**Background**

Small machine shops and assembly lines want to give machine loading, packing and sorting to a robot that works beside people without a fence. They need a six-axis collaborative arm that comes with its own two-finger gripper. It is bolted to the bench of a robot cell and runs from an existing control box. We expect to build 1,500 a year at a middle price. The maker builds robots, with a machine shop and hand assembly at benches. Tooling has to pay for itself within a few thousand pieces.

**Goals**

- Carry 5 kg between the fingers at any reach.
- Reach 922 mm, from the shoulder's axis to the last wrist axis.
- Turn every joint at 180°/s, through at least ±150° (elbow ±140°).
- Return to a taught point within ±0.05 mm.
- Grip work up to 100 mm wide, and shut fully, within 2.5 s.
- Press with up to 160 N at each pad, adjustable to 140 N or less beside people.
- Keep hold of the work when power fails.
- Lose all drive torque and hold position when either of two stop lines opens.
- Let a failed joint be replaced on site with hand tools.

**Constraints**

- Mass with gripper: 24 kg at most.
- Joint bodies: 130 mm in diameter at most, 90 mm at the wrist.
- Foot: four M8 bolts on a 132 mm circle.
- Tool face: ISO 9409-1-50-4-M6, usable with other tools.
- Control box: gives 48 V DC, a CAN bus and the two stop lines. Usual draw is 270 W.
- Protection: IP54.
- All cables run inside, from foot to tool.
- No open screw heads at the seams between the arm's links.

## Design

**What the shoulder has to hold**

I start with the arm stretched out level. I take the payload 253 mm from the fifth axis, near the pads' middle with the fingers open. The last axis runs 102 mm beside the first wrist axis, so the payload can hang 820 + √(102² + 253²) = 1,093 mm from the shoulder. That is 49 N × 1.093 m = 54 N·m. With the arm's own weight I estimate up to 130 N·m at the shoulder, about 60 at the elbow and 17 at the first wrist joint. The second wrist joint sees 49 N × 0.253 m = 12.4 N·m from the payload alone. On thin work the pads' middle lies up to 35 mm further out, which adds up to 1.7 N·m to each of these. The last joint carries only what hangs off its own axis. The base joint carries no weight on a level bench. It accelerates an estimated 12 kg·m², which 67 N·m does at 5.6 rad/s².

**Six joints from two sizes**

Motors in the base with belts through the links would lighten the arm, but the belts would have to cross every joint beside the cables. I put a motor in each joint. One module size for all six can't work: a joint fit for the shoulder is 115 mm across and the wrist may be 90. Six sizes would mean six housing dies. I take two: 115 mm for base, shoulder and elbow, 79 mm for the wrist. Each housing is a T. The barrel holds the drive, and the side port carries the neighbouring link. Links of 425 and 395 mm plus the 102 mm wrist offset give 922 mm.

**Gearing against the diameter limit**

One arcminute of backlash in a planetary gear moves the tool 0.27 mm at 922 mm, five times the repeatability target. So I buy strain wave units with crossed roller output bearings, 110 mm across in the large joint and 70 in the small. The flexspline is held and the circular spline drives. With 200 and 202 teeth the motor turns 101 times per turn of the link, so 180°/s takes 3,030 rpm. The large motor is wound for 3,100 and the small one for 5,000.

The large unit is rated 67 N·m with a 150 N·m peak, the small one 7.8 and 28. The shoulder exceeds its rating well before full stretch, and the wrist at any reach with the tool held out level, but at rest both stay under the peaks. At full stretch that leaves the shoulder about 18 N·m for its ramps. The next large frame is 142 mm across, over the limit before it has a wall. The next small one is 80 mm. With the same 4.5 mm wall and a seam ring it reaches 89.8 mm before paint, and it adds weight where the shoulder feels it most. I keep the smaller units in the model; whether the limit on time may stand at the shoulder is the buyer's decision, still open. The wrist must take the 80 mm frame all the same, with a stronger motor. Half its 89 mm barrel and today's 57.5 mm from port axis to seating face already fill the 102 mm offset, and the unit is longer, so the offset must grow, the forearm shorten to keep 922 mm, and the elbow's and shoulder's loads and the arm's mass be summed again. At 75 % efficiency the shoulder motor then gives 130 / (101 × 0.75) = 1.7 N·m against its rated 1.4. The first wrist motor gives 17 / (101 × 0.65) = 0.26 against 0.25. Thermistors guard the windings.

Spring-applied brakes of 2 and 0.4 N·m hold 202 and 40 N·m at the joint. Stopping a moving arm, they can load the reducers past their 150 and 28 N·m, so the units' limit for momentary torque has to be checked before release. Each joint has two encoders, one on the motor shaft and a 19-bit absolute one on the output. One step of the latter is 0.011 mm at 922 mm.

**Cables through the middle**

The harness could be coiled round the motor, but only 7.5 mm is left there between the stator's sleeve and the large housing's wall. I run it through the hollow motor shaft instead, inside a tube fixed to the output so the cables never touch the spinning shaft. The tube's bore is 16 mm in the large joints and 9.5 in the small. Its far end carries the absolute encoder ring. The harness has seven sections, each plugged into a board at both ends except at the foot's socket. In the joints the plugs lie on top of the drive boards, in reach once the cap is off.

Stop line A is the only supply of the gate drivers' 12 V, and line B enables that converter. Line B is also the only supply of the brake coils, and a switch in their return opens when the 12 V falls. Either line alone therefore removes torque and closes the brakes, without firmware.

**Seams without screw heads**

Axial flange bolts would show. Instead a spigot enters a skirt at each seam, held by radial countersunk screws under a stretched-on rubber ring, collar or band. The large joint has ten M4 on a 102 mm spigot. At 130 N·m the worst one sees 2 × 130 / (10 × 0.051) = 510 N in shear. A dowel sets the angle and an O-ring seals the root.

**Links and castings**

Housings, base and elbow are A356, gravity die cast. At 4,500 housings of each size a year a die should pay, while milling from solid would cut most of the block away. The port is hollow behind its narrower spigot, so the housing needs a sand core. Machined faces get 1.5 mm of stock. Reducer seat, stator seat and the rear bearing plate's pilot step down in diameter from the output end, so they are bored in one chucking.

The upper arm is a 90 mm drawn 6061 tube with 3.5 mm walls. It needs no long die, and its length is a saw cut. At the bored ends, with 3 mm left, 130 N·m gives 7.5 N/mm². The 25 mm bonded laps see 130,000 / (π × 42² × 25) = 0.94 N/mm². A radial pin in each lap sets the angle. The forearm is a 79 mm tube made the same way, behind the cast elbow that narrows to meet it.

Flanges, bearing plates and the encoders' mounts are turned 6061. Motor shafts are 42CrMo4, hardened under the seals and ground on their seats. Caps are moulded PC-ABS, and their screws go in dry because threadlocker cracks it.

**A gripper that keeps its grip**

Jaws on straight slides would need a body wider than the 100 mm opening. Parallelogram fingers with 57 mm links fold out of a palm 65 mm wide and open to 112 mm at the tips. The outer links are 7075, the rest mostly 6061.

Meshing gear sectors would back-drive when power goes. I use a Tr 8 × 1.5 screw: its 3.8° lead angle locks at any friction above about 0.07, and the motor has a brake too. Nearly shut, each finger needs 160 N × 57 mm = 9.1 N·m on an 8.7 mm lever, so the bronze nut pulls 2,100 N. That takes 1.3 N·m at the screw with fresh grease and 1.7 when it is spent. The motor is rated 1.8. With a rubber friction of 0.5, two pads at 160 N hold 160 N against the payload's 49. Without power the screw would keep hold of a caught finger too, so the gripper needs a release worked by hand. It has to free the motor's brake and turn the screw back from outside, with the fingers shut on something; how is still to be worked out.

The gripper plugs into a sealed socket under the tool face's recess, so the face stays free for other tools. A locating pin standing in the face would keep out any tool that has its own, so the pin is pressed into the gripper's coupling and the face has only the hole for it. The face's threads take 8 mm of screw.

**Building and servicing**

Each joint is built on the bench: stator and rotor bonded, brake carrier, shaft, adapter plate, reducer, output flange with cable tube, then brake, encoders and board. Both encoder rings are set on a 0.6 mm feeler, so the length of the stack doesn't matter. The modules are then joined from the base outward, the harness is plugged in, the caps go on, and the gripper comes last. To change a joint, one switches off, props up the arm beyond it, unplugs the joint, rolls back the rings and takes out the radial screws. Marks across each turning seam give the zero.

**Check against the brief**

- 5 kg at any reach: missed for steady holding. At full stretch, or with the tool held out level, it is a short pose, with slower ramps, and long use there shortens reducer life. I ask the buyer: may the shoulder grow to about 148 mm for the next frame, and the arm likely past 24 kg, or may the limit stand there? That frame's usual 137 N·m barely covers the load, so it would have to be the high-torque version, with a stronger motor and a third housing die.
- Reach: met, 922 mm, with a shorter forearm once the wrist grows.
- 180°/s: met by motor speed unloaded, 3,100 rpm against 3,030. The large motor's speed under load has to be worked out, then tested with 5 kg.
- Travel: met in the joints themselves, ±175° and ±160° at the elbow. On a flat bench the elbow's housing touches down with the upper arm about 100° from upright, so the shoulder can't use all of its travel there. Only the controller keeps these limits; there are no hard stops. Beside people that isn't enough: a safety-rated monitor of travel, speed and contact force must open the stop lines, and contact tests must prove it.
- ±0.05 mm: to be tested.
- Grip width and force: met by calculation, 112 mm, and 160 N with fresh grease at 1.3 of the motor's 1.8 N·m. On old grease 160 N isn't shown: the 1.7 N·m leaves out friction in the links' pins. That has to be added, and a greasing interval set or a stronger motor chosen. The driver's current limit sets 140 N or less.
- Stroke: met unloaded, 8 turns at 240 rpm in 2 s.
- Grip without power: met.
- Stop lines: provided for; to be tested, once the reducers' momentary limit is checked against the brakes.
- Joint replacement: met. The bonded tubes are replaced as whole links.
- Mass: 21.6 kg by estimate before the larger wrist drive; to be summed with it, and weighed.
- Diameters: met as drawn, about 118 mm over the stretched collars and 80.5 at the wrist over the tool socket. The larger wrist drive brings that to 89.8 before paint; to be measured on painted parts.
- Foot and control box connections: met, four M8 on a 132 mm circle, and one socket for 48 V, CAN and both stop lines.
- Tool face: met, four M6 on a 50 mm circle, for tools with their own pin too.
- 270 W and IP54: to be tested.
- Cables inside, seams without screw heads: met.
- Price, and tooling paid off within a few thousand pieces: not costed; both need quotes for the dies and moulds.

**Open points**

None of these is in the model that follows:
- Contact monitor, gripper's hand release, larger wrist drive: they hold up its release.
- Larger shoulder: the buyer decides, also before release.

design.py (build123d, millimetres) builds the pieces and their assembly, and ends with product, the parts list, where each made piece names the folder of its shop programs. Its other words: bodies: what moves as one, the first standing still; joins: how the copies of a body hold; joints: a tree, each at 0 in the pose drawn; stops: copies that meet at the end of a range; loops: pins that close a linkage; couples: gears, screws, belts and cables; cables: drawn only; order: each copy with the way it comes from, and how far; show: about six seconds of the product at work; stands: false if it is held, hung or bolted down; mounted: what a wall, door or bench holds; part_of: the larger machine; carries: the load of its use; yearly: how many are made in a year; spec: the ratings, loads, sizes and flows of such a product; drives: what moves each axis; tools: tool points with their payload; tolerances: datums, sizes and fits that matter, by piece. Part 1 of 4:

FILE: design.py
"""Six-axis collaborative arm, 5 kg, 922 mm, with a two-finger screw-driven gripper."""

import math
from functools import cache
from types import SimpleNamespace

from build123d import *


# ---- Axes
SHOULDER_Z = 152  # J2 above the foot
UPPER_ARM = 425  # J2 to J3
FOREARM = 395  # J3 to J4
WRIST_Y = 102  # J5 beside the plane through J1
WRIST_DROP = 102  # J4 to J6
TOOL_FACE = 100  # J5 to the tool face
ARM_Y = 130  # upper arm beside J1, toward the shoulder's cap
FORE_Y = 16  # forearm beside J1, on the other side
LEAN, ELBOW_BEND, WRIST_BEND, WRIST_TURN = 31.5, 91, 120, 100
TRAVEL, ELBOW_TRAVEL, SPEED = 175, 160, 180  # degrees each way; degrees a second
MID_TRAVEL = (0, -90, 0, 90, 0, 0)  # from the controller's zero: J2 and J4 run 85 one way from theirs and 265 the other

# ---- Joint modules, (large, small). z runs from the output to the cap, x along the side port; the origin is where they cross.
JOINT_SIZES = dict(
    name=("Large", "Small"),
    barrel_d=(115, 79),
    port_d=(114, 78),
    blend=(14, 10),  # fillet between port and barrel
    mouth_z=(-60, -45),  # the barrel's end at the seam ring
    band_z=(-70, -53.5),  # the flange's white band begins
    flange_z=(-72, -57.5),  # the face that the next link seats on
    rim_z=(39.5, 27.5),  # where the cap's slanted rim crosses the axis
    rim_angle=(22, 21),
    cap_z=(76.5, 62.5),
    cap_tilt=(5, 0),
    crown=((37, 42.5, 51, 10), (27, 30, 35, 4.5)),  # radii of the dish's floor, its lip and the flat; drop of the rounded edge
    dish=(1.5, 1),
    post_r=(51, 32.5),  # the cap's screws
    post_angles=((45, 135, 225, 315), (60, 180, 300)),
    spigot_d=(102, 66),
    spigot_bore=(90, 56),
    play=(0.1, 0.08),  # off the spigots
    skirt_d=(109, 73),
    screw_m=(4, 3),  # skirt, reducer and output screws
    skirt_screws=(10, 6),
    skirt_screw_z=(7.4, 8.6),  # from the seating face, under the seam ring; the heads go in past the barrel's mouth
    skirt_screw_l=(10, 8),
    dowel_d=(3, 2),
    disc=(6, 4),  # the output flange's floor
    reducer=(25, 14),  # frame size of the hat-type strain wave unit
    reducer_d=(110, 70),
    reducer_l=(40, 28.5),
    reducer_r=(51, 32),
    reducer_screws=(12, 8),
    reducer_start=(0, 22.5),  # keeps the screws clear of the ribs
    reducer_screw_l=(40, 30),
    hat_t=(3.6, 2.4),  # the flexspline's flange
    race_d=(86, 51),  # between the crossed roller rings
    race_z=(14.5, 9.5),  # outer ring above the output face
    spline_d=(85, 50),  # circular spline
    spline_t=(11, 7),
    teeth_d=(63.5, 35.6),
    cam_press=(0.04, 0.03),  # the shaft in the wave generator
    output_r=(38.5, 22),
    output_screws=(12, 8),
    output_screw_l=(25, 16),
    output_ring=((66, 1.5), (36.5, 1)),  # O-ring in the flange, between the reducer's grease and the output screws: bore, cord
    plate_t=(6, 5),  # adapter plate
    oring_d=(90, 54),
    web_t=(10, 8),  # the housing's wall that takes the reducer's screws
    bearing=(("6805", 25, 37, 7), ("6803", 17, 26, 5)),
    nose_seal=((22, 28, 4), (15, 21, 3)),  # in the flange, on the shaft's nose: bore, outside, width
    tube_bearing=(("6704", 20, 27, 4), ("6702", 15, 21, 4)),  # at the output encoder
    wave_t=(0.7, 0.35),  # strip of the wave washer
    hub_d=(44, 31),  # round the bearings
    stator_d=(85, 50),
    stator_bore=(63, 35),
    stator_z=(-1, -2.5),
    stack=(13, 8),
    coil=(5.5, 4),  # end windings
    stator_rim=(2.2, 1.6),
    rotor_bore=(51, 26),
    sleeve_d=(93, 57),  # round the stator
    seat_z=(20.5, 12),  # the brake carrier's seat
    carrier_t=(5, 4.5),
    pilot=(2, 1.5),
    shaft_bore=(20, 13),
    flats=(22.5, 15),  # across the flats that drive brake and encoder
    tube_d=(18.5, 12),
    tube_bore=(16, 9.5),
    tube_flat_angle=(170, 210),  # the flat for the encoder hub's set screw
    brake_d=(75, 48),
    brake_l=(14, 13),
    brake_r=(33.5, 20.5),
    brake_m=(3, 2.5),
    brake_screw_l=(20, 18),
    code_d=(44, 29),  # encoder rings
    standoff_r=(44, 28.5),
    lower_standoff=(20, 19),
    board_d=(104, 68),
    board_turn=(90, 118),  # the drive board's own x, along which its bridge lies
    notch_d=(28, 20),  # in the board's edge, for the harness from the port
    pair_angle=(5, 171),  # the power pair's side of the cable tube, under the board
    tube_ways=((275, 95), (236, 296)),  # the ways in which the power and the signal plug lie from the tube, degrees
    port_ways=((155, 205), (143, 198)),  # and from the notch
    brake_lead=(243, 160),  # where the brake's lead rises round the board's edge, degrees
    window=((28, 30), (20, 22)),  # cable way from the port: width, height
    cable_d=((4, 3.5), (3, 3)),  # power pair; bus and stop lines
    cable_apart=(2.2, 1.7),  # each from the harness's middle
    motor_lead=(2, 1.4),  # thickness of the flat lead: three phases, in the small joint with the thermistor's pair
)
LARGE, SMALL = (SimpleNamespace(**{size: pair[k] for size, pair in JOINT_SIZES.items()}) for k in (0, 1))

WALL = 3.5  # cast walls
STOCK = 1.5  # on cast faces that are machined
EDGE, LEAD_IN = 0.5, 0.3  # lead-in chamfers, large and small
PLAY = 0.04  # off a spigot or pilot
CENTRING = 0.01  # off the reducer and both bearing plates, which are H7/g6 in bores of one chucking, as the reducer's maker asks
FLAT_PLAY = 0.15  # off the shaft's milled flats, on which the brake's disc floats and the encoder ring slides
BOND = 0.1  # glue line, on the diameter
SPIGOT_L, SKIRT_L = 11.5, 12
DOWEL_L, DOWEL_IN = 8, 4  # the dowel stands 4 in the skirt's floor
SINK = 0.2  # countersunk heads lie under a round face
RIB = 9
RECESS = 2  # the flange's pilot over the circular spline
LIP = 1.5  # shoulders behind bearings
WAVES, WAVE_H = 4, 1.4  # wave washer as fitted
SHAFT_GAP, NOSE_GAP = 1, 0.5  # between the flange and the wave generator; before and behind the nose seal
ORING_CORD, GROOVES = 1.5, {1.5: (2, 1.15), 1: (1.4, 0.75)}  # width and depth of a face groove, by its cord
GROOVE_W, GROOVE_H = GROOVES[ORING_CORD]
CRUSH = 2.1  # a skirt's chamfer squeezes the O-ring at the spigot's root by 18 %
AIR_GAP, CODE_GAP, CODE_T, TRACK_T = 0.6, 0.6, 6, 1.5  # the motor's and the encoders' gaps; motor encoder ring with its hub; output encoder ring
HUB_L, HUB_WALL, TRACK_SEAT, TUBE_FLAT = 10, 5, 3, 0.2  # the output encoder's hub: length, wall, wall under the ring; the tube's flat
HUB_GRIP, HUB_FLOAT, RING_FLOAT = 4.8, 0.9, 0.5  # the tube's length in the hub; how far the hub and the motor's ring can slide either way to be set
CODE_SCREW_M, CODE_SCREW_Z, MOTOR_CODE_SCREW, ROTOR_ANGLE = 2.5, 3.4, 3, 165  # set screws of both encoders; the rotor stands with its screw clear of the posts
ARM_T, ARM_W, CUP_H, CUP_WALL = 2.5, 7, 8.5, 2  # the encoder bridge
POST_L, POST_THREAD, UPPER_STANDOFF, UPPER_STUD, PCB = 40, 6.5, 9, 8, 1.6
BOARD_HOLE, POST_ROOM = 3.2, 8  # a post turns, corners and all, in its room in the wall and in the board
STANDOFF_ANGLES, BRAKE_ANGLES = (90, 210, 330), (30, 150, 270)
MOTOR_LEAD, THERMISTOR_LEAD, READER_LEAD = 118, 104, 270  # where the leads rise round the board's edge, degrees
LEAD_NOTCH = (24, 1.5)  # in the small board's edge, for the motor's lead to its low plug: diameter, depth
LEAD_D, BEND = 1.5, 3  # the thin leads; a cable's bend radius, in diameters
# Side-entry board sockets, mated with their plugs: length over both, width and height; length and width of the socket's housing; the wires' height
XT30 = SimpleNamespace(size=(22.5, 10.2, 5.2), socket=(8, 13.4), wire=2.6, poles=2, pitch=5)  # AMASS XT30PW
MR30 = SimpleNamespace(size=(22.5, 12.2, 5.2), socket=(8, 15.4), wire=2.6, poles=3, pitch=3.5)  # AMASS MR30PW
LEG_HOLE, LEG_IN = 1.9, 1  # the board's holes for the legs of these two, and their distance from the back
PICO_LOCK = SimpleNamespace(size=(8.5, 14, 2), socket=(7.7, 16), wire=1, poles=6)  # Molex Pico-Lock 2.0
PH = {n: SimpleNamespace(size=(9.6, 2 * n + 1.8, 4.8), socket=(7.6, 2 * n + 1.9), wire=2.5, poles=n) for n in (2, 3, 4, 5, 8)}  # JST PH
GASKET_T, GASKET_GAP = 3, 2  # closed-cell foam, free and fitted
CAP_WASHER = (3.2, 6, 0.5)  # seals a cap screw's hole: bore, outside, thickness
CAP_WALL, CAP_DRAFT, BOSS_D, WELL_D, BOSS_FLOOR = 2.4, 0.7, 10, 6.6, 2
RING_PROUD = 0.4  # seam ring over the barrel
RING_LIP, LIP_T, RING_SQUEEZE = 2.5, 1, 0.5  # its thin, greased lip leans inward and runs on the middle of the housing's mouth
RING_STRETCH, STRETCH = 0.011, 0.022  # seam rings, and collars and the wrist's bands, are moulded this much under their fitted size
MARK_D, MARK_DEPTH, MARK_IN, MARK_UNDER = 2, 1, 2.5, 1.4  # the zero marks on both sides of a joint; their distance from its edge, and that of the one under the port

for j in (LARGE, SMALL):  # the stack of a joint, from the output up
    j.radius = j.barrel_d / 2
    j.floor_z = j.flange_z + SKIRT_L
    j.skirt_angles = [360 * (k + 0.5) / j.skirt_screws for k in range(j.skirt_screws)]
    j.dowel_r = (j.spigot_d + j.spigot_bore) / 4
    j.output_z = j.floor_z + j.disc
    j.plate_z = j.output_z + j.reducer_l
    j.web_z = j.plate_z + j.plate_t
    j.gap_z = j.web_z + j.web_t
    j.mouth_d = j.skirt_d + 1
    j.shoulder_d = j.stator_d - 2 * j.stator_rim + 2
    j.carrier_z = j.seat_z + j.carrier_t
    j.shaft_d, j.bearing_d, j.bearing_w = j.bearing[1:]
    j.front_bearing_z = j.web_z - j.bearing_w
    j.rear_bearing_z = j.carrier_z - LIP - WAVE_H - j.bearing_w
    j.seal_z = j.front_bearing_z - LIP  # the seal's air side
    j.recess = j.nose_seal[2] - SHAFT_GAP + NOSE_GAP  # the nose seal's seat in the flange
    j.brake_seat, j.code_seat = j.shaft_d - 0.2, j.shaft_d - 1.5
    j.shaft_flats = j.flats - FLAT_PLAY
    j.reader_z = j.carrier_z + j.lower_standoff
    j.bridge_z = j.reader_z + PCB
    j.hub_z = j.bridge_z + CODE_GAP
    j.tube_end = j.hub_z + HUB_GRIP
    j.board_z = j.bridge_z + ARM_T + UPPER_STANDOFF
    j.board_top = j.board_z + PCB
    j.post_z = j.carrier_z + POST_L
    j.channel_r = (j.sleeve_d / 2 + j.radius - WALL) / 2  # the cables' way past the stator
    j.lead_r = j.board_d / 2 + LEAD_D
    j.notch_r = j.lead_r + 1
    j.rim = Location((0, 0, j.rim_z), (0, -j.rim_angle, 0))
LARGE.port_x = ARM_Y + LARGE.flange_z
SMALL.port_x = WRIST_DROP + SMALL.flange_z

# ---- Base
FOOT_D, FOOT_H, CONE_TOP = 149, 16, 62
BASE_H = SHOULDER_Z + LARGE.flange_z
BOLT_R, BOLT_HOLE, POCKET_Z, SPOT_D = 66, 9, 18, 14  # four M8 on a circle of 132; the bolts are drawn as far as the bench
POCKET_TIP, POCKET_ROUND, POCKET_ANGLE = 57.8, 7.5, 38  # the V-shaped bolt pockets
FOOT_PIN_D, FOOT_PIN_L, FOOT_PIN_ANGLES = 8, 10, (22.5, 202.5)
BASE_BORE, BASE_ROOF = 99, 6
COVER_D, COVER_T, COVER_R, COVER_THREAD = 120, 2, 55.5, 8
COVER_Z, COVER_SEAL_R = COVER_T + 0.5, LARGE.spigot_d / 2 + ORING_CORD + 0.1  # the cover's seat, and the rebate for its O-ring
INLET_ANGLE, INLET_Z, INLET_R, INLET_M, INLET_SPOT = 115, 36, 61.5, 20, 28  # supply socket at the back
BASE_MARK_ANGLE = -90  # the zero mark under the first seam

# ---- Upper arm and forearm
TUBE_D, FORE_D = 90, 79
DRAWN_WALL, TUBE_WALL, TUBE_LAP = 3.5, 3, 25  # as drawn, and where the ends are bored for their laps
LAP_PIN_D, LAP_PIN_L, LAP_PIN_SUNK = 4, 8, 0.2  # a radial dowel clocks each bonded lap
ARM_PIN_ANGLE, FORE_PIN_ANGLE = 180, 0  # on the tubes' far side
BAND, TUBE_Z = 2, 24  # the tube flange's visible band; its shoulder for the tube
COLLAR_D, COLLAR_STRAIGHT, COLLAR_L, COLLAR_TIP = 116, 13, 27.5, 94
TUBE_L = UPPER_ARM - 2 * (LARGE.port_x + TUBE_Z)
ELBOW_X = 72  # seam between elbow and tube, from J3
ELBOW_Z = -(LARGE.port_x + FORE_Y)
ELBOW_ROWS = ((0, 0, 0, 114), (4, -26, 17, 106), (19, -52, 42, 95), (45, -69, 69, 85), (ELBOW_X, ELBOW_Z, 90, FORE_D))  # x, z, turn, diameter
ELBOW_WALL = 4
SPACER_L = FORE_Y + WRIST_Y - WRIST_DROP
FERRULE_D, WRIST_BAND = 75, SPACER_L  # flush white bands hide the screws that hold J4 and J5
FERRULE_SCREW_L = 10  # through the thicker skirts of ferrule and spacer, and the spigot's whole wall
FORE_L = FOREARM - ELBOW_X - SMALL.port_x - WRIST_BAND

# ---- Tool section; z runs from J5 toward the tool. The face is ISO 9409-1-50-4-M6.
TOOL_Z, TOOL_EDGE, TOOL_FLOOR = -SMALL.flange_z, 93.5, 86.5
ISO_R, ISO_SPIGOT, ISO_RECESS, ISO_DEPTH, ISO_PIN, ISO_THREAD = 25, 63, 31.5, 6, 6, 8
FACE_M, FACE_PITCH, FACE_THREAD, FACE_HEAD = 12, 1, 6.5, (15, 3)  # the gripper's sealed socket is screwed in from behind, and ends under the recess's floor
GRIP_PLUG, PLUG_NOSE, PLUG_HOLE = (10, 16), (8, 5.5), 30  # the gripper's M8 plug, its threaded nose, and the fingers' room round it in the coupling
GRIP_LEAD, GRIP_OUTLET = 2.5, (10, 5)  # the gripper's lead, and the boss on the motor's back that it leaves sideways
LOOP_R, LOOP_Z, LOOP_START, OUTLET_ANGLE = 21.5, 113, 135, 90  # the lead lies in a loop on the coupling, under the palm screws' heads, and ends at the boss
PIN_L, PIN_IN = 10, 5  # the pin is pressed 5 into the coupling, and leaves the face with it
BUTTON_ANGLE, BUTTON_Z, BUTTON_R, BUTTON_D = -24, 82, 37.5, 14
SOCKET_ANGLE, SOCKET_Z, SOCKET_R, SOCKET_D = 90, 76, 36, 20  # M12 tool socket
MARK_ANGLE = -39  # the tool's zero mark; the face's pin hole lies in line with it
TOOL_SEAM_Z, TOOL_SEAM = 69.5, (0.5, 0.25)  # the fine seam round the tool section: width, depth
TOOL_BOARD_D, TOOL_POST_R, TOOL_POST_ANGLES, TOOL_POST_THREAD = 54, 22.5, (21, 141, 261), 5
TOOL_STANDOFF = 20
TOOL_BOARD_Z = TOOL_FLOOR - TOOL_STANDOFF  # the board's underside; its plugs look toward J6
TOOL_PLUG_ANGLES, TOOL_HARNESS_WAY = (BUTTON_ANGLE, SOCKET_ANGLE, 200), 270  # button, tool socket, gripper's socket; the way in which the harness's plug lies
TOOL_NOTCH_D, TOOL_NOTCH_R, TOOL_LEAD_R = 8, 26, 24  # the leads' ways round the board's edge

# ---- Gripper, in the tool's frame
COUPLING_Z, COUPLING_PILOT, COUPLING_SEAT = 107.5, 74, 103.5
WAIST_Z, WAIST_D, FLARE_Z, PALM_Z, FLARE_D = 131, 73, 153, 161, 79
CHANNEL_R, CHANNEL_D, CHANNEL_Z, CHANNEL_ANGLES = 33, 9, 129, (60, 120, 240, 300)
NECK_THREAD, NECK_BORE, GRIP_MOTOR_D, GRIP_MOTOR_L, GRIP_SHAFT = 6.6, 59, 58, 34, 6
GRIP_HEX = (5, 7)  # the motor's shaft ends in a hexagon: across flats, and its end from the motor's face
NECK_PIN_D, NECK_PIN_ANGLE = 3, 150  # the dowel that clocks the neck on the coupling
FITTING_Z, FITTING_R, FITTING_D = 119, 38, 14
PALM_SCREWS = [(x, y) for x in (-20, 20) for y in (-7, 7)]
# The fingers lie in a plane through the tool's axis: x across, y from the palm's foot forward, z along the pivots.
PALM_OUTLINE, PALM_ROUND, PALM_EDGE = ((31, 0), (32.5, 29), (17, 49.5)), 8, 2.5
PALM_GAP, PALM_T, COVE = 18.4, 36, 4
PALM_FOOT, FOOT_SIDE, HORN_X, BAR_X, BAR_Y = 8, 15.5, 24.5, 4.4, 38
PANEL = (26, 17, 22, 0.3)  # the shallow panel on the palm: width, length, middle, depth
GRIP_THREAD, HEAD_SINK, HEAD_ROOM = 6, 3.5, 6.5  # M3 screws of the gripper: thread, depth and width of the head's recess
COVER_SCREWS = ((-27.5, 13), (27.5, 13), (0, 43.5))
OUTER_PIVOT, INNER_PIVOT, LINK_L, LINK_W, FORK = (19, 24), (9, 41.5), 57, 18, 9.2
OUTER_T, OUTER_EYE, INNER_T, INNER_EYE, CARRIER_EYE = 9, 10, 5.5, 8, 8.5
OUTER_BACK, HEEL_ROUND = OUTER_EYE / 2, 1  # the outer link's back is straight, and ends in a square heel
PIN_D, AXLE_L, DRIVE_PIN_D, DRIVE_PIN_X = 5, 28, 3, 10
PIN_PLAY = 0.05  # on the bought pins, before hard anodising takes 0.025 of it
KNUCKLE_HOLE = PIN_D - 0.02  # the knuckle pins are held by their press in the tip carriers
AXLE_HOLE = (AXLE_L - PALM_GAP) / 2 + 0.6
OPEN_ANGLE, FINGER_TRAVEL, OVERRUN = 17, 75, 1  # the horns stop the outer links one degree past open
TOE = 0.7  # the pads lean inward by more than the pins' play and the load spread them, so they shut at their tips
GRIP_FORCE = 160  # newtons at each pad
PIVOTS = [(side * x, y) for x, y in (OUTER_PIVOT, INNER_PIVOT) for side in (1, -1)]
KNUCKLE = (INNER_PIVOT[0] - OUTER_PIVOT[0], INNER_PIVOT[1] - OUTER_PIVOT[1])  # the inner pin, seen from the outer one
CARRIER_PIN = tuple(Vector(KNUCKLE).rotate(Axis.Z, -TOE))[:2]  # the same in the carrier, which leans with the pad
OUTER_FORKS, OUTER_POCKETS = ((-8, 16.5, FORK), (LINK_L - 7, LINK_L + 8, FORK)), ((10, 36, FORK), (39, LINK_L, FORK))  # from and to along the link, width
OUTER_WEB, WINDOW_W, CORNER = 3.5, 12, 2.2
INNER_WINDOWS = ((16, 30, WINDOW_W), (32.5, 51, WINDOW_W), (45, LINK_L + 8, FORK))
INNER_HOLES = ((0, PIN_D + PIN_PLAY), (LINK_L, PIN_D + PIN_PLAY))
OUTER_HOLES = (*INNER_HOLES, (DRIVE_PIN_X, DRIVE_PIN_D + PIN_PLAY))
CARRIER_W, CARRIER_X, CARRIER_Y, LUG_W = 9, -12, 29, 12
TIP_T, TIP_W, TIP_Y, LUG_Y, TIP_SCREW_X, PAD_T = 3.5, 18, (26, 65), (38, 44), -5.5, 1
PAD_SIZE = (TIP_W - 1, TIP_Y[1] - TIP_Y[0] - 1)
SCREW_D, SCREW_LEAD, SCREW_CORE, SCREW_Y = 8, 1.5, 6.2, (10.9, 37.5)  # the lead screw, ISO 2904 Tr 8 x 1.5, and its thread's ends
SCREW_BEARING, SCREW_BEARING_Y, SCREW_COLLAR = ("3001", 12, 28, 12), -5.5, 16
SCREW_FOOT, SCREW_CLIP_Y = FLARE_Z - PALM_Z + 0.5, SCREW_BEARING_Y + SCREW_BEARING[3]
CLIP = SimpleNamespace(t=1, groove=11.5, slot=1.1, edge=0.8, back=1.8, lug=3.3, gap=3.3, hole=1.7)  # DIN 471 12 x 1
TIP_BUSH = (3, 4.5, 3)  # in the palm's bar, for the screw's tip: bore, outside, length
NUT_W, NUT_L, NUT_PIN_X, NUT_TONGUE, NUT_PLAY = 11, 16, 9.5, 5, 0.1  # the nut's tongue runs in a groove of the cover
PULL_L, PULL_T, PULL_EYE, PULL_WAIST, PULL_PIN = 8, 3, 7, 5.4, (4, 16)  # a pair of plates with two pins, as in a chain, ties the nut to each crank
PULL_HOLE = PULL_PIN[0] - 0.02  # the plates are pressed onto the pins
CRANK_R, CRANK_ANGLE, CRANK_EYE, CRANK_HUB, CRANK_HOLLOW = 9.5, 108, 7.4, 10, 4.2  # the crank's pin, and its angle from the link; the hollow clears the nut's ear
CRANK_BACK = 4  # the crank's first edge lies inside the link's back

# ---- Metric screws: pitch, clearance hole, head diameter
METRIC = {2.5: (0.45, 2.9, 4.5), 3: (0.5, 3.4, 5.5), 4: (0.7, 4.5, 7), 6: (1, 6.6, 10), 8: (1.25, 9, 13)}
UP, DOWN = (Align.CENTER, Align.CENTER, Align.MIN), (Align.CENTER, Align.CENTER, Align.MAX)


# ---- Helpers
def tan(degrees):
    return math.tan(math.radians(degrees))


def polar(r, degrees):
    return r * math.cos(math.radians(degrees)), r * math.sin(math.radians(degrees))


def corner(a, b, across):
    """A triangle's angle between its sides a and b."""
    return math.degrees(math.acos((a * a + b * b - across * across) / (2 * a * b)))


def chamfered(points):
    """A closed profile as plain corners; a third number on a corner is its chamfer."""
    out = []
    for k, p in enumerate(points):
        if len(p) == 2:
            out.append(tuple(p))
            continue
        for q in (points[k - 1], points[(k + 1) % len(points)]):
            f = p[2] / math.dist(p[:2], q[:2])
            out.append((p[0] + f * (q[0] - p[0]), p[1] + f * (q[1] - p[1])))
    return out


def half_section(points):
    """Half of a round piece, as (radius, z) corners."""
    with BuildSketch(Plane.XZ) as half:
        Polygon(*chamfered(points), align=None)
    return half.sketch


def ring_section(bore, outside, low, high, edge=None):
    corners = [(bore / 2, low), (outside / 2, low), (outside / 2, high), (bore / 2, high)]
    return half_section([(*p, edge) if edge and p[0] else p for p in corners])


def around(r, angles, z=0):
    """Places on a circle, with z up and x outward."""
    return [Rot(0, 0, a) * Pos(r, 0, z) for a in angles]


def radial(r, angles, z):
    """Places on a cylinder, with z outward."""
    return [p * Rot(0, 90, 0) for p in around(r, angles, z)]


def evenly(count, start=0):
    return [start + 360 * k / count for k in range(count)]


FLIP = Rot(180, 0, 0)


@cache
def blind_hole(d, depth):
    """A drilled hole with its point, running down from the origin."""
    with BuildPart() as hole:
        revolve(half_section([(0, 0), (d / 2, 0), (d / 2, -depth), (0, -depth - 0.3 * d)]), Axis.Z)
    return hole.part


@cache
def thread_hole(m, depth):
    """A blind thread, drilled three pitches deeper."""
    pitch = METRIC[m][0]
    with BuildPart() as hole:
        add(blind_hole(m - pitch, depth + 3 * pitch))
        Cylinder(m / 2, depth, align=DOWN)
    return hole.part


@cache
def pin_hole(d, length):
    """Right through a piece that lies about z = 0, with a lead-in at each end."""
    r, end = d / 2, length / 2
    with BuildPart() as hole:
        revolve(half_section([(0, -end), (r + LEAD_IN, -end), (r, LEAD_IN - end), (r, end - LEAD_IN), (r + LEAD_IN, end), (0, end)]), Axis.Z)
    return hole.part


def lead_in(d):
    """The chamfer at the mouth of a hole that runs up from the origin."""
    return Cone(d / 2 + LEAD_IN, d / 2, LEAD_IN, align=UP, mode=Mode.SUBTRACT)


def sink_d(m, under=0):
    return 2.24 * m + 2 * under


# ---- The spigot and skirt that join all links
def spigot_profile(j):
    """The outside of a spigot that stands on z = 0."""
    r = (j.spigot_d - j.play) / 2
    return [(r, 0), (r, SPIGOT_L, EDGE)]


@cache
def spigot_holes(name):
    j = LARGE if name == LARGE.name else SMALL
    with BuildPart() as holes:
        with Locations(*radial(j.spigot_d / 2 + 1, j.skirt_angles, j.skirt_screw_z)):
            Cylinder(j.screw_m / 2, (j.spigot_d - j.spigot_bore) / 2 + 3, align=DOWN)
        with Locations((j.dowel_r, 0, SPIGOT_L)):
            add(blind_hole(j.dowel_d + PLAY, DOWEL_IN + 1))
    return holes.part


def spigot_stock(j):
    """What is cut from a cast port to leave its face and spigot."""
    return half_section([(j.radius + 20, 0), *spigot_profile(j), (0, SPIGOT_L), (0, SPIGOT_L + 5), (j.radius + 20, SPIGOT_L + 5)])


@cache
def skirt_holes(name, outside):
    """The countersunk holes and the dowel's hole of a skirt whose face lies on z = 0."""
    j = LARGE if name == LARGE.name else SMALL
    r, top = METRIC[j.screw_m][1] / 2, sink_d(j.screw_m, SINK) / 2
    with BuildPart() as sunk:
        revolve(half_section([(0, 0.05), (top + 0.05, 0.05), (r, r - top), (r, -6), (0, -6)]), Axis.Z)
    with BuildPart() as holes:
        with Locations(*radial(outside / 2, j.skirt_angles, j.skirt_screw_z)):
            add(sunk.part)
        with Locations(Pos(j.dowel_r, 0, SKIRT_L) * FLIP):
            add(blind_hole(j.dowel_d, DOWEL_IN + 0.6))
    return holes.part


def port(j):
    return Location(Plane(origin=(j.port_x, 0, 0), x_dir=(0, 0, 1), z_dir=(1, 0, 0)))


def zero_mark(r, angle, z):
    return radial(r + 0.2, [angle], z)[0]


# ---- Joint modules: made pieces
def housing_marks(j):
    """On the barrel's back and the port's side, and one in the corner under the port: on the large housing for the base, on the small one for J5."""
    if j is LARGE:
        under = zero_mark(j.port_x, 0, j.mouth_z + MARK_UNDER)
    else:
        slope = math.degrees(math.asin((j.radius + j.blend - j.port_x + MARK_IN) / j.blend))
        under = Pos(j.radius + j.blend, 0, -j.port_d / 2 - j.blend) * Rot(0, 180 - slope, 0) * Pos(0, 0, 0.2 - j.blend)
    return [zero_mark(j.radius, 180, j.mouth_z + MARK_IN), port(j) * zero_mark(j.port_d / 2, -90, -MARK_IN), under]


def housing_skin(j):
    """The blended T, before its three ends are cut."""
    with BuildPart() as tee:
        Cylinder(j.radius, 2 * j.barrel_d, rotation=(0, 0, 180))
        Cylinder(j.port_d / 2, j.barrel_d, rotation=(0, 90, 0), align=UP)
        fillet([e for e in tee.edges() if e.geom_type not in (GeomType.CIRCLE, GeomType.LINE)], j.blend)
    return tee.part


def housing_room(j, past=5):
    """The cores' room in the T."""
    inside, bore, low, high = j.radius - WALL, j.shoulder_d / 2 - STOCK, j.mouth_z - STOCK - past, j.rim_z + j.radius * tan(j.rim_angle) + past
    front, seat = j.reducer_d / 2 - STOCK, j.seat_z + STOCK
    with BuildPart() as ribs:
        with Locations(*around(j.sleeve_d / 2 - 1, j.post_angles, j.web_z)):
            Box(j.radius - j.sleeve_d / 2, RIB, seat - j.web_z, align=(Align.MIN, Align.CENTER, Align.MIN))
    with BuildPart() as neck:  # the port is hollow up to the barrel's wall
        with Locations(port(j)):
            Cylinder(j.spigot_bore / 2, 2 * (SPIGOT_L + STOCK + past))
            with Locations((0, 0, -WALL - 1)):
                Cylinder(j.port_d / 2 - WALL - 0.5, 0.38 * j.radius, align=DOWN)
        Cylinder(j.radius, 2 * j.barrel_d, mode=Mode.SUBTRACT, rotation=(0, 0, 180))
        with BuildSketch(Plane.YZ.offset(j.channel_r)):
            with Locations((0, j.gap_z + 0.5 + j.window[1] / 2)):
                RectangleRounded(*j.window, 5)
        extrude(amount=j.port_x + 2 - j.channel_r)
    with BuildPart() as room:
        revolve(half_section([(0, low), (front, low), (front, j.web_z - STOCK, STOCK), (bore, j.web_z - STOCK), (bore, seat), (j.sleeve_d / 2, seat),
                         (j.sleeve_d / 2, j.gap_z, 1.5), (inside, j.gap_z, 1.5), (inside, high), (0, high)]), Axis.Z)
        add(ribs.part, mode=Mode.SUBTRACT)
        add(neck.part)
    return room.part


def housing_bores(j):
    """Reducer seat, stator seat and the carrier's pilot, all bored from the output side."""
    stator, top = (j.stator_d + BOND / 2) / 2, j.stator_z + j.stack
    mouth = [(j.mouth_d / 2, j.output_z + 4), (j.reducer_d / 2, j.output_z + 6)] if j.mouth_d > j.reducer_d else []
    return [(j.mouth_d / 2 + EDGE, j.mouth_z), (j.mouth_d / 2, j.mouth_z + EDGE), *mouth, (j.reducer_d / 2, j.web_z), (stator, j.web_z, EDGE),
            (stator, top), (j.shoulder_d / 2, top), (j.shoulder_d / 2, j.seat_z + 2 * STOCK)]


def housing(j):
    with BuildPart() as case:
        add(housing_skin(j))
        split(bisect_by=Plane.XY.offset(j.mouth_z), keep=Keep.TOP)
        split(bisect_by=Plane(j.rim), keep=Keep.BOTTOM)
        split(bisect_by=Plane(port(j)), keep=Keep.BOTTOM)
        revolve(port(j) * half_section([(0, 0), *spigot_profile(j), (0, SPIGOT_L)]), Axis.X)
        add(housing_room(j), mode=Mode.SUBTRACT)
        bores = housing_bores(j)
        revolve(half_section([(0, j.mouth_z), *bores, (0, bores[-1][1])]), Axis.Z, mode=Mode.SUBTRACT)
        with Locations((0, 0, j.seat_z)):
            Cylinder(j.radius - WALL - 0.3, 2 * STOCK, align=UP, mode=Mode.SUBTRACT)
        with Locations(port(j)):
            add(spigot_holes(j.name), mode=Mode.SUBTRACT)
        with Locations(*[p * FLIP for p in around(j.reducer_r, evenly(j.reducer_screws, j.reducer_start), j.web_z)]):
            add(thread_hole(j.screw_m, j.web_t + 1.5), mode=Mode.SUBTRACT)
        with Locations(*around(j.post_r, j.post_angles, j.seat_z)):
            add(thread_hole(3, POST_THREAD), mode=Mode.SUBTRACT)
            Cylinder(POST_ROOM / 2, POST_L + j.carrier_t, align=UP, mode=Mode.SUBTRACT)
        with Locations(*housing_marks(j)):
            add(blind_hole(MARK_D, MARK_DEPTH), mode=Mode.SUBTRACT)
    return case.part


def flange_profile(j):
    """From the centre hole round the skirt to the reducer's side; the seating face lies on z = 0."""
    band, face, hole, pilot = j.band_z - j.flange_z, SKIRT_L + j.disc, (j.tube_d + 0.5) / 2, (j.spline_d + PLAY) / 2
    seal = j.nose_seal[1] / 2
    return [(hole, SKIRT_L, 0.3), (j.spigot_d / 2, SKIRT_L), (j.spigot_d / 2, 0, CRUSH), (j.radius, 0, EDGE), (j.radius, band), (j.skirt_d / 2, band),
            (j.skirt_d / 2, face + RECESS, EDGE), (pilot, face + RECESS, EDGE), (pilot, face), (seal, face, LEAD_IN), (seal, face - j.recess), (hole, face - j.recess)]


def output_groove(j):
    """Bore, outside and depth of the O-ring's groove in the face that bears on the circular spline."""
    middle, (width, depth) = sum(j.output_ring), GROOVES[j.output_ring[1]]
    return middle - width, middle + width, depth


def flange(j):
    (bore, outside, depth), face = output_groove(j), SKIRT_L + j.disc
    with BuildPart() as part:
        revolve(half_section(flange_profile(j)), Axis.Z)
        revolve(ring_section(bore, outside, face - depth, face), Axis.Z, mode=Mode.SUBTRACT)
        add(skirt_holes(j.name, j.skirt_d), mode=Mode.SUBTRACT)
        with PolarLocations(j.output_r, j.output_screws, 180 / j.output_screws):
            Hole(METRIC[j.screw_m][1] / 2)
    return part.part


def cable_tube_profile(j):
    """Its head lies under z = 0, on the flange's floor."""
    bore, r, seat, length = j.tube_bore / 2, j.tube_d / 2, (j.tube_d + 0.5 - PLAY) / 2, j.tube_end - j.floor_z
    return [(bore, -LIP, 0.3), (r + 2.5, -LIP, 0.3), (r + 2.5, 0), (seat, 0), (seat, j.disc - j.recess), (r, j.disc - j.recess + EDGE), (r, length, 0.3), (bore, length)]


def cable_tube(j):
    with BuildPart() as tube:
        revolve(half_section(cable_tube_profile(j)), Axis.Z)
        with Locations((j.tube_d / 2 - TUBE_FLAT, 0, j.tube_end - j.floor_z)):
            Box(2, j.tube_d, HUB_GRIP - 1, align=(Align.MIN, Align.CENTER, Align.MAX), mode=Mode.SUBTRACT)
    return tube.part


def shaft_steps(j):
    """(diameter, from, to): nose, wave generator, seal and bearing, shoulder, rotor's stop, rotor, shoulder, bearing, brake, encoder."""
    low, high, end = j.stator_z - 2, j.stator_z + j.stack + 2, j.reader_z - CODE_GAP
    ends = [j.output_z - j.recess + NOSE_GAP, j.output_z + SHAFT_GAP, j.output_z + j.spline_t, j.web_z, low - LIP, low, high, j.rear_bearing_z,
            j.rear_bearing_z + j.bearing_w + 0.5, end - CODE_T - RING_FLOAT, end]
    journal = j.shaft_d + 0.01
    sizes = [j.nose_seal[0], j.shaft_d - 1 + j.cam_press, journal, j.shaft_d + 2.8, j.rotor_bore + 3, j.rotor_bore - 0.03, j.shaft_d + 2.8, journal, j.brake_seat, j.code_seat]
    return list(zip(sizes, ends, ends[1:]))


NOSE, CAM_SEAT, FRONT_SEAT, ROTOR_SEAT, REAR_SEAT, CODE_SEAT = 0, 1, 2, 5, 7, 9  # among the steps
GROUND = (NOSE, CAM_SEAT, FRONT_SEAT, ROTOR_SEAT, REAR_SEAT)


def shaft_profile(j, grind=0):
    """grind: the stock left on the ground seats."""
    points, steps = [], shaft_steps(j)
    for k, (d, low, high) in enumerate(steps):
        r = d / 2 + grind * (k in GROUND)
        points += [(r, low, LEAD_IN) if k in (NOSE, CAM_SEAT) else (r, low + 2 * EDGE * (k == FRONT_SEAT)),
                   (r, high, LEAD_IN) if k in (ROTOR_SEAT, CODE_SEAT) else (r, high - EDGE * (k == REAR_SEAT))]
    return [(j.shaft_bore / 2, steps[0][1]), *points, (j.shaft_bore / 2, steps[-1][2])]


def motor_shaft(j):
    with BuildPart() as shaft:
        revolve(half_section(shaft_profile(j)), Axis.Z)
        with Locations(*around(j.shaft_flats / 2, (0, 180), j.carrier_z)):
            Box(3, j.shaft_d, j.lower_standoff, align=(Align.MIN, Align.CENTER, Align.MIN), mode=Mode.SUBTRACT)
    return shaft.part


def adapter_profile(j):
    seat, lip, r, nose = j.bearing_d / 2, j.bearing_d / 2 - 2, (j.reducer_d - CENTRING) / 2, j.seal_z - j.bearing_w - 0.5
    return [(lip, j.seal_z), (seat, j.seal_z), (seat, nose, EDGE), (j.hub_d / 2, nose, EDGE), (j.hub_d / 2, j.plate_z), (r, j.plate_z, EDGE),
            (r, j.web_z, EDGE), (seat, j.web_z, EDGE), (seat, j.front_bearing_z), (lip, j.front_bearing_z)]


def adapter_plate(j):
    with BuildPart() as plate:
        revolve(half_section(adapter_profile(j)), Axis.Z)
        middle = j.oring_d + ORING_CORD
        revolve(ring_section(middle - GROOVE_W, middle + GROOVE_W, j.plate_z, j.plate_z + GROOVE_H), Axis.Z, mode=Mode.SUBTRACT)
        with PolarLocations(j.reducer_r, j.reducer_screws, j.reducer_start):
            Hole(METRIC[j.screw_m][1] / 2)
    return plate.part


def carrier_profile(j):
    seat, pilot, r, nose = j.bearing_d / 2, (j.shoulder_d - CENTRING) / 2, j.radius - WALL - 0.5, j.rear_bearing_z
    return [(seat - 2.5, j.carrier_z - LIP), (seat, j.carrier_z - LIP), (seat, nose, EDGE), (j.hub_d / 2, nose, 0.3), (j.hub_d / 2, j.seat_z - j.pilot),
            (pilot, j.seat_z - j.pilot, EDGE), (pilot, j.seat_z), (r, j.seat_z, 0.3), (r, j.carrier_z, 0.3), (seat - 2.5, j.carrier_z)]


def carrier_notches(j):
    """(angle, inner radius, width) of the ways for the harness and the motor's lead."""
    return [(0, j.sleeve_d / 2 - 2, 16), (MOTOR_LEAD, j.stator_bore / 2 + 0.5, 8)]


def brake_carrier(j):
    with BuildPart() as plate:
        revolve(half_section(carrier_profile(j)), Axis.Z)
        with BuildSketch(Plane.XY.offset(j.carrier_z)):
            for angle, r, width in carrier_notches(j):
                with Locations(*around(r, [angle])):
                    RectangleRounded(j.radius, width, 3.5, align=(Align.MIN, Align.CENTER))
        extrude(amount=-j.carrier_t - j.pilot, mode=Mode.SUBTRACT)
        for r, angles, d in ((j.post_r, j.post_angles, METRIC[3][1]), (j.standoff_r, STANDOFF_ANGLES, 3), (j.brake_r, BRAKE_ANGLES, j.brake_m)):
            with Locations(*around(r, angles, j.carrier_z)):
                Hole(d / 2)
    return plate.part


def encoder_hub_profile(j):
    """The ring's track lies on z = 0, and the bearing sits at the far end. The tube ends short of the socket's floor, so the hub can be set to a feeler on the reader."""
    tube, socket, (_, bore, _, width) = j.tube_d / 2, HUB_GRIP + HUB_FLOAT, j.tube_bearing
    track, body, seat, shoulder = tube + TRACK_SEAT - PLAY / 2, tube + HUB_WALL, (bore + 0.01) / 2, HUB_L - width
    return [(tube + PLAY / 2, 0, LEAD_IN), (track, 0, LEAD_IN), (track, TRACK_T), (body, TRACK_T), (body, shoulder - 0.5), (seat + 1, shoulder - 0.5), (seat + 1, shoulder),
            (seat, shoulder), (seat, HUB_L, LEAD_IN), (j.tube_bore / 2, HUB_L, LEAD_IN), (j.tube_bore / 2, socket), (tube + PLAY / 2, socket)]


def hub_screw_place(j):
    return radial(j.tube_d / 2 + HUB_WALL, [0], CODE_SCREW_Z)[0]


def encoder_hub(j):
    with BuildPart() as hub:
        revolve(half_section(encoder_hub_profile(j)), Axis.Z)
        with Locations(hub_screw_place(j)):
            Hole(CODE_SCREW_M / 2, HUB_WALL + 1)
    return hub.part


def cup_radius(j):
    return j.code_d / 2 + 1 + CUP_WALL


def bridge_profile(j, reach):
    """A cup over the output encoder's ring, with the bearing's seat in its roof; it stands on the reader at z = 0. reach: the radius of its brim."""
    cup, (_, _, outside, width) = cup_radius(j), j.tube_bearing
    seat, top = outside / 2, CODE_GAP + HUB_L
    return [(cup - CUP_WALL, 0), (reach, 0), (reach, ARM_T), (cup, ARM_T), (cup, CUP_H, LEAD_IN), (seat + 2.5, CUP_H), (seat + 2.5, top, LEAD_IN), (seat, top, LEAD_IN),
            (seat, top - width, LEAD_IN), (cup - CUP_WALL, top - width)]


def bridge_outline(j):
    with BuildSketch() as outline:
        Circle(cup_radius(j) + EDGE)
        for angle in STANDOFF_ANGLES:
            SlotCenterPoint(polar(j.standoff_r / 2, angle), polar(j.standoff_r, angle), ARM_W)
        fillet([v for v in outline.vertices() if abs(math.hypot(v.X, v.Y) - cup_radius(j) - EDGE) < 0.01 and abs(v.Y) > 0.01], 4.5)
    return outline.sketch


def encoder_bridge(j):
    """It holds the cable tube's end, and with it the ring, true to the reader that it is screwed down with."""
    with BuildPart() as bridge:
        revolve(half_section(bridge_profile(j, j.standoff_r + ARM_W)), Axis.Z)
        extrude(bridge_outline(j), amount=CODE_GAP + HUB_L, mode=Mode.INTERSECT)
        with Locations(*around(j.standoff_r, STANDOFF_ANGLES)):
            Hole(BOARD_HOLE / 2)
    return bridge.part


def cap_radius(j, z):
    """The cap's side, drafted; it is flush with the barrel at the rim's highest point."""
    return j.radius + (j.rim_z + j.radius * tan(j.rim_angle) - z) * tan(CAP_DRAFT)


def cap_body(j, wall=0):
    """The cap as a solid that runs on below its rim; with wall, the room inside."""
    floor, lip, flat, drop = j.crown
    edge, high = j.radius + 0.6, j.cap_z + 10
    with BuildPart() as crown:
        with BuildSketch(Plane.XZ):
            with BuildLine():
                Polyline((0, -j.cap_z - 20), (0, -j.dish - wall), (floor, -j.dish - wall), (lip, -wall), (flat - 0.5 * wall, -wall))
                RadiusArc((flat - 0.5 * wall, -wall), (edge - wall, -drop - 0.3 * wall), 1.3 * drop - wall)
                Polyline((edge - wall, -drop - 0.3 * wall), (edge + 20, -j.cap_z - 20), (0, -j.cap_z - 20))
            make_face()
        revolve(axis=Axis.Z)
    with BuildPart() as body:
        revolve(half_section([(0, 0), (cap_radius(j, 0) - wall, 0), (cap_radius(j, high) - wall, high), (0, high)]), Axis.Z)
        with Locations(Location((0, 0, j.cap_z), (0, -j.cap_tilt, 0))):
            add(crown.part, mode=Mode.INTERSECT)
    return body.part


def cap_outside(j):
    with BuildPart() as solid:
        add(cap_body(j))
        with Locations(*around(j.post_r, j.post_angles, j.post_z + BOSS_FLOOR)):
            Cone(WELL_D / 2 - 0.2, WELL_D / 2 + 0.2, 16, align=UP, mode=Mode.SUBTRACT)
    return solid.part


def cap_inside(j):
    with BuildPart() as room:
        add(cap_body(j, CAP_WALL))
        with Locations(*around(j.post_r, j.post_angles, j.post_z)):
            Cone(BOSS_D / 2, BOSS_D / 2 + 0.4, 16, align=UP, mode=Mode.SUBTRACT)
            Cylinder(METRIC[3][1] / 2, BOSS_FLOOR, align=UP)
    return room.part


def cap(j):
    with BuildPart() as shell:
        add(cap_outside(j))
        add(cap_inside(j), mode=Mode.SUBTRACT)
        split(bisect_by=Plane(j.rim).offset(GASKET_GAP), keep=Keep.TOP)
    return shell.part


def gasket_radii(j):
    """Half axes of the outer and the inner ellipse."""
    return [(r / math.cos(math.radians(j.rim_angle)), r) for r in (j.radius, j.radius - 3.2)]


def cap_gasket(j):
    with BuildPart() as gasket:
        with BuildSketch():
            Ellipse(*gasket_radii(j)[0])
            Ellipse(*gasket_radii(j)[1], mode=Mode.SUBTRACT)
        extrude(amount=GASKET_T)
    return gasket.part


def seam_ring_profile(j):
    """As moulded: the fitted section, moved in as a whole by the stretch."""
    grip, r, lip = j.skirt_d / 2, j.radius + RING_PROUD, (j.mouth_d / 2 + EDGE + j.radius) / 2
    tip = j.mouth_z - j.band_z + RING_SQUEEZE
    root = tip - RING_LIP
    fitted = [(grip, 0), (r, 0, 0.4), (r, root + 0.5), (lip + LIP_T / 2, tip), (lip - LIP_T / 2, tip), (r - LIP_T - 0.2, root), (grip, root)]
    return [(radius - RING_STRETCH * grip, *rest) for radius, *rest in fitted]


def seam_ring(j):
    with BuildPart() as ring:
        revolve(half_section(seam_ring_profile(j)), Axis.Z)
    return ring.part


def board_hole(j):
    return j.tube_d + 2


def board_notches(j):
    """(radius, angle, diameter) of the cuts in the board's edge."""
    d, depth = LEAD_NOTCH
    lead = [(j.board_d / 2 - depth + d / 2, MOTOR_LEAD, d)] if j is SMALL else []
    return [*[(j.post_r, angle, POST_ROOM) for angle in j.post_angles], (j.notch_r, 0, j.notch_d), *lead]


def drive_board(j):
    with BuildPart() as board:
        with BuildSketch():
            Circle(j.board_d / 2)
            Circle(board_hole(j) / 2, mode=Mode.SUBTRACT)
            for r, angle, d in (*board_notches(j), *[(j.standoff_r, angle, BOARD_HOLE) for angle in STANDOFF_ANGLES]):
                with Locations(*around(r, [angle - j.board_turn])):
                    Circle(d / 2, mode=Mode.SUBTRACT)
            for one in (one for plugs in PLUGS[j.name].values() for one in plugs if one.kind in (XT30, MR30)):
                with Locations(Rot(0, 0, -j.board_turn) * one.place * Pos(one.kind.size[0] - LEG_IN, 0)), GridLocations(0, one.kind.pitch, 1, one.kind.poles):
                    Circle(LEG_HOLE / 2, mode=Mode.SUBTRACT)
        extrude(amount=PCB)
    return board.part


# ---- Joint modules: bought units
def flexspline(j):
    """The hat: a thin cup, its diaphragm and the flange that is held. z = 0 is the output face."""
    r, top, rim = j.teeth_d / 2 - 0.15, j.reducer_l, j.race_d / 2 + 0.5
    with BuildPart() as hat:
        revolve(half_section([(r - 0.6, 1), (r, 1), (r, top - 1.1), (rim, top - 1.1), (rim, top - j.hat_t), ((j.reducer_d - CENTRING) / 2, top - j.hat_t),
                         ((j.reducer_d - CENTRING) / 2, top, 0.3), (rim, top), (rim, top - 0.5), (r - 0.6, top - 0.5)]), Axis.Z)
        with PolarLocations(j.reducer_r, j.reducer_screws, j.reducer_start):
            Hole(METRIC[j.screw_m][1] / 2)
    return hat.part


def output_bearing_outer(j):
    with BuildPart() as ring:
        revolve(ring_section(j.race_d + 0.3, j.reducer_d - CENTRING, j.race_z, j.reducer_l - j.hat_t, 0.3), Axis.Z)
        with PolarLocations(j.reducer_r, j.reducer_screws, j.reducer_start):
            Hole(METRIC[j.screw_m][1] / 2)
    return ring.part


def output_thread(j):
    return j.output_screw_l - j.disc - j.spline_t + 2


def output_bearing_inner(j):
    with BuildPart() as ring:
        revolve(ring_section(j.teeth_d + 2, j.race_d, j.spline_t, j.reducer_l - j.hat_t - 1, 0.3), Axis.Z)
        with Locations(*around(j.output_r, evenly(j.output_screws, 180 / j.output_screws), j.spline_t)):
            Cylinder(j.screw_m / 2, output_thread(j), align=UP, mode=Mode.SUBTRACT)
    return ring.part


def circular_spline(j):
    with BuildPart() as ring:
        revolve(ring_section(j.teeth_d, j.spline_d, 0, j.spline_t, 0.3), Axis.Z)
        with PolarLocations(j.output_r, j.output_screws, 180 / j.output_screws):
            Hole(METRIC[j.screw_m][1] / 2)
    return ring.part


def wave_generator(j):
    """The oval cam with its flexible bearing."""
    r = j.teeth_d / 2 - 0.9
    with BuildPart() as cam:
        with BuildSketch(Plane.XY.offset(1)):
            Ellipse(r, r - j.teeth_d / 100)
            Circle((j.shaft_d - 1) / 2, mode=Mode.SUBTRACT)
        extrude(amount=j.spline_t - 1)
        revolve(ring_section(1.64 * r, 1.84 * r, 1, 2), Axis.Z, mode=Mode.SUBTRACT)  # between the bearing's rings
    return cam.part

def stator(j):
    with BuildPart() as stack:
        with BuildSketch():
            Circle(j.stator_d / 2)
        extrude(amount=j.stack)
        chamfer(stack.edges().filter_by(GeomType.CIRCLE), 0.3)
        with BuildSketch():
            Circle(j.stator_bore / 2)
            with PolarLocations(j.stator_bore / 2, 18):
                Rectangle(2.4, 1.2)  # slot mouths
        extrude(amount=j.stack, mode=Mode.SUBTRACT)
    return stack.part


def windings(j):
    inner, outer = j.stator_bore / 2 + 1.3, j.stator_d / 2 - j.stator_rim
    with BuildPart() as coils:
        revolve(half_section([(inner, -j.coil, 1), (outer, -j.coil, 1), (outer, 0), (inner, 0)]), Axis.Z)
        with Locations((0, 0, -j.coil)):
            with PolarLocations((inner + outer) / 2, 18):
                Box(outer - inner + 2, 1, 1.5 * j.coil, mode=Mode.SUBTRACT)  # between the coils
        mirror(about=Plane.XY.offset(j.stack / 2))
    return coils.part


def rotor(j):
    r = j.stator_bore / 2 - AIR_GAP
    with BuildPart() as magnets:
        with BuildSketch(Plane.XY.offset(-2)):
            Circle(r)
            Circle(j.rotor_bore / 2, mode=Mode.SUBTRACT)
            with PolarLocations(r, 20):
                Rectangle(r - j.rotor_bore / 2, 0.5, mode=Mode.SUBTRACT)  # between the magnets
        extrude(amount=j.stack + 4)
    return magnets.part


def bearing_ring(size, outer):
    _, bore, outside, width = size
    middle = bore + 0.32 * (outside - bore)
    with BuildPart() as ring:
        revolve(ring_section(middle + 0.3, outside, 0, width, 0.3) if outer else ring_section(bore, middle, 0, width, 0.3), Axis.Z)
        with Locations((0, 0, width / 2)):  # the row of balls, and its track in the inner ring
            Torus(middle / 2 + 0.1 * width, 0.2 * width + (0 if outer else 0.02), mode=Mode.ADD if outer else Mode.SUBTRACT)
    return ring.part


def wave_washer(j):
    """At its working height, 0.7 under its free one. It presses harder than the wave generator draws at peak torque (120 and 40 N)."""
    def across(a):
        z = (WAVE_H - j.wave_t) * (1 + math.cos(math.radians(WAVES * a))) / 2
        return Rot(0, 0, a) * ring_section(j.bearing_d - 4.6, j.bearing_d - 0.4, z, z + j.wave_t)

    with BuildPart() as wave:
        loft([across(k * 30 / WAVES) for k in range(13)])
    with BuildPart() as spring:
        with PolarLocations(0, WAVES):
            add(wave.part)
    return spring.part


def lip_seal(j):
    """The air side lies on z = 0, the lip looks toward the reducer's grease; the rubber case is 0.2 over its bore."""
    r, out, w = j.shaft_d / 2, j.bearing_d / 2 + 0.1, j.bearing_w
    with BuildPart() as seal:
        revolve(half_section([(r + 1.2, 0), (out, 0, 0.4), (out, w, 0.4), (out - 1.4, w), (out - 1.4, 0.3 * w), (r + 2, 0.3 * w), (r + 2, 0.9 * w), (r + 1.2, 0.9 * w), (r - 0.1, 0.7 * w)]), Axis.Z)
    return seal.part


def nose_seal(j):
    """Springless, with a thin lip: it keeps the reducer's grease out of the hollow shaft, and so off brake and encoders. The air side lies on z = 0."""
    bore, outside, w = j.nose_seal
    r, out = bore / 2, outside / 2 + 0.1
    with BuildPart() as seal:
        revolve(half_section([(r + 0.7, 0), (out, 0, 0.3), (out, w, 0.3), (out - 1, w), (out - 1, 0.25 * w), (r + 1.1, 0.25 * w), (r + 0.3, 0.85 * w), (r - 0.1, 0.75 * w)]), Axis.Z)
    return seal.part


def o_ring(bore, cord=ORING_CORD):
    with BuildPart() as ring:
        Torus((bore + cord) / 2, cord / 2)
    return ring.part


def washer(bore, outside, thickness):
    with BuildPart() as ring:
        revolve(ring_section(bore, outside, 0, thickness), Axis.Z)
    return ring.part


def flatted_bore(j, d):
    with BuildSketch() as bore:
        Circle((d + PLAY) / 2)
        Rectangle(j.flats + PLAY, 2 * d, mode=Mode.INTERSECT)
    return bore.sketch


def brake_body(j):
    """Friction flange, spacers, armature and coil."""
    r, bore, room = j.brake_d / 2, j.shaft_d / 2 + 2.3, j.brake_r - 2.7
    with BuildPart() as body:
        revolve(half_section([(bore, 0), (r, 0), (r, 2), (r - 1, 2), (r - 1, 6.5), (r, 6.5), (r, j.brake_l, 0.6), (bore, j.brake_l), (bore, 5), (room, 5), (room, 2), (bore, 2)]), Axis.Z)
        with Locations(*around(j.brake_r, BRAKE_ANGLES)):
            Hole(METRIC[j.brake_m][1] / 2)
    return body.part


def brake_disc(j):
    hub, r = j.shaft_d / 2 + 2, j.brake_r - 3.2
    with BuildPart() as disc:
        revolve(half_section([(0, 1), (hub, 1), (hub, 2), (r, 2), (r, 5), (hub, 5), (hub, 8), (0, 8)]), Axis.Z)
        extrude(flatted_bore(j, j.brake_seat), amount=8, mode=Mode.SUBTRACT)
    return disc.part


def motor_code_ring(j):
    """A hub with its magnetised track, which lies on z = 0 and faces the reader; the hub's other end lies on the shaft's shoulder."""
    hub, bore = j.shaft_d / 2 + 2, (j.code_seat + PLAY) / 2
    with BuildPart() as ring:
        revolve(half_section([(0, 0), (j.code_d / 2, 0), (j.code_d / 2, 2), (hub, 2), (hub, CODE_T), (bore + 0.2, CODE_T), (bore, CODE_T - 0.2), (0, CODE_T - 0.2)]), Axis.Z)
        extrude(flatted_bore(j, j.code_seat), amount=CODE_T, mode=Mode.SUBTRACT)
        with Locations(*radial(hub, [0], CODE_SCREW_Z)):
            Hole(CODE_SCREW_M / 2, hub / 2)
    return ring.part


def output_code_ring(j):
    """Flat; its track lies on z = 0."""
    return washer(j.tube_d + 2 * TRACK_SEAT, j.code_d, TRACK_T)


def reader_ear(j):
    return j.lead_r - 8


def encoder_reader(j):
    """One board between both rings, on three arms, with an ear for its lead."""
    with BuildPart() as reader:
        with BuildSketch():
            Circle(j.code_d / 2 + 2)
            for angle, r in (*[(a, j.standoff_r) for a in STANDOFF_ANGLES], (READER_LEAD, reader_ear(j))):
                SlotCenterPoint(polar(r / 2, angle), polar(r, angle), 7)
            Circle(board_hole(j) / 2, mode=Mode.SUBTRACT)
            with Locations(*around(j.standoff_r, STANDOFF_ANGLES)):
                Circle(BOARD_HOLE / 2, mode=Mode.SUBTRACT)
        extrude(amount=PCB)
    return reader.part


def grommet(j):
    """Lines the end of a cable tube or of its hub, which lies under z = 0."""
    r = j.tube_bore / 2
    with BuildPart() as bush:
        revolve(half_section([(r - 0.6, -4), (r + 0.05, -4), (r + 0.05, 0), (r + 1.2, 0), (r + 1.2, 1.5, 0.4), (r - 0.6, 1.5, 0.8)]), Axis.Z)
    return bush.part


def plug(kind):
    """A board socket with its plug in it; the wires enter at x = 0."""
    length, _, height = kind.size
    with BuildPart() as pair:
        Box(*kind.size, align=(Align.MIN, Align.CENTER, Align.MIN))
        with Locations((length, 0, 0)):
            Box(*kind.socket, height, align=(Align.MAX, Align.CENTER, Align.MIN))
    return pair.part


@cache
def cap_screw(m, length):
    """ISO 4762."""
    r = METRIC[m][2] / 2
    with BuildPart() as screw:
        revolve(half_section([(0, -length), (m / 2, -length, 0.1 * m), (m / 2, 0), (r, 0), (r, m, 0.1 * m), (0, m)]), Axis.Z)
        with BuildSketch(Plane.XY.offset(m)):
            RegularPolygon(0.4 * m, 6, major_radius=False)
        extrude(amount=-0.55 * m, mode=Mode.SUBTRACT)
    return screw.part


@cache
def sunk_screw(m, length):
    """ISO 10642."""
    r = sink_d(m) / 2
    with BuildPart() as screw:
        revolve(half_section([(0, -length), (m / 2, -length, 0.1 * m), (m / 2, m / 2 - r), (r, 0), (0, 0)]), Axis.Z)
        with BuildSketch():
            RegularPolygon(0.32 * m, 6, major_radius=False)
        extrude(amount=-0.4 * m, mode=Mode.SUBTRACT)
    return screw.part


@cache
def set_screw(m, length):
    """ISO 4026."""
    with BuildPart() as screw:
        revolve(half_section([(0, -length), (m / 2, -length, 0.12 * m), (m / 2, 0), (0, 0)]), Axis.Z)
        with BuildSketch():
            RegularPolygon(0.25 * m, 6, major_radius=False)
        extrude(amount=-0.39 * length, mode=Mode.SUBTRACT)
    return screw.part


@cache
def dowel(d, length):
    """ISO 2338, or hardened to ISO 8734."""
    with BuildPart() as pin:
        revolve(ring_section(0, d, 0, length, 0.1 * d), Axis.Z)
    return pin.part


def standoff_thread(length):
    return min(7, length - 2.5)


@cache
def standoff(length, stud):
    """M3, male and female, 5.5 across flats."""
    with BuildPart() as post:
        with BuildSketch():
            RegularPolygon(2.75, 6, major_radius=False, rotation=30)
        extrude(amount=length)
        Cylinder(1.5, stud, align=DOWN)
        with Locations((0, 0, length)):
            Hole(1.5, standoff_thread(length))
    return post.part


def make_large_housing():
    return housing(LARGE)


def make_small_housing():
    return housing(SMALL)


def make_large_flange():
    return flange(LARGE)


def make_small_flange():
    return flange(SMALL)


def make_large_cable_tube():
    return cable_tube(LARGE)


def make_small_cable_tube():
    return cable_tube(SMALL)


def make_large_shaft():
    return motor_shaft(LARGE)


def make_small_shaft():
    return motor_shaft(SMALL)


def make_large_adapter_plate():
    return adapter_plate(LARGE)


def make_small_adapter_plate():
    return adapter_plate(SMALL)


def make_large_brake_carrier():
    return brake_carrier(LARGE)


def make_small_brake_carrier():
    return brake_carrier(SMALL)


def make_large_encoder_hub():
    return encoder_hub(LARGE)


def make_small_encoder_hub():
    return encoder_hub(SMALL)


def make_large_encoder_bridge():
    return encoder_bridge(LARGE)


def make_small_encoder_bridge():
    return encoder_bridge(SMALL)


def make_large_cap():
    return cap(LARGE)


def make_small_cap():
    return cap(SMALL)


def make_large_gasket():
    return cap_gasket(LARGE)


def make_small_gasket():
    return cap_gasket(SMALL)


def make_large_seam_ring():
    return seam_ring(LARGE)


def make_small_seam_ring():
    return seam_ring(SMALL)


def make_large_drive_board():
    return drive_board(LARGE)


def make_small_drive_board():
    return drive_board(SMALL)
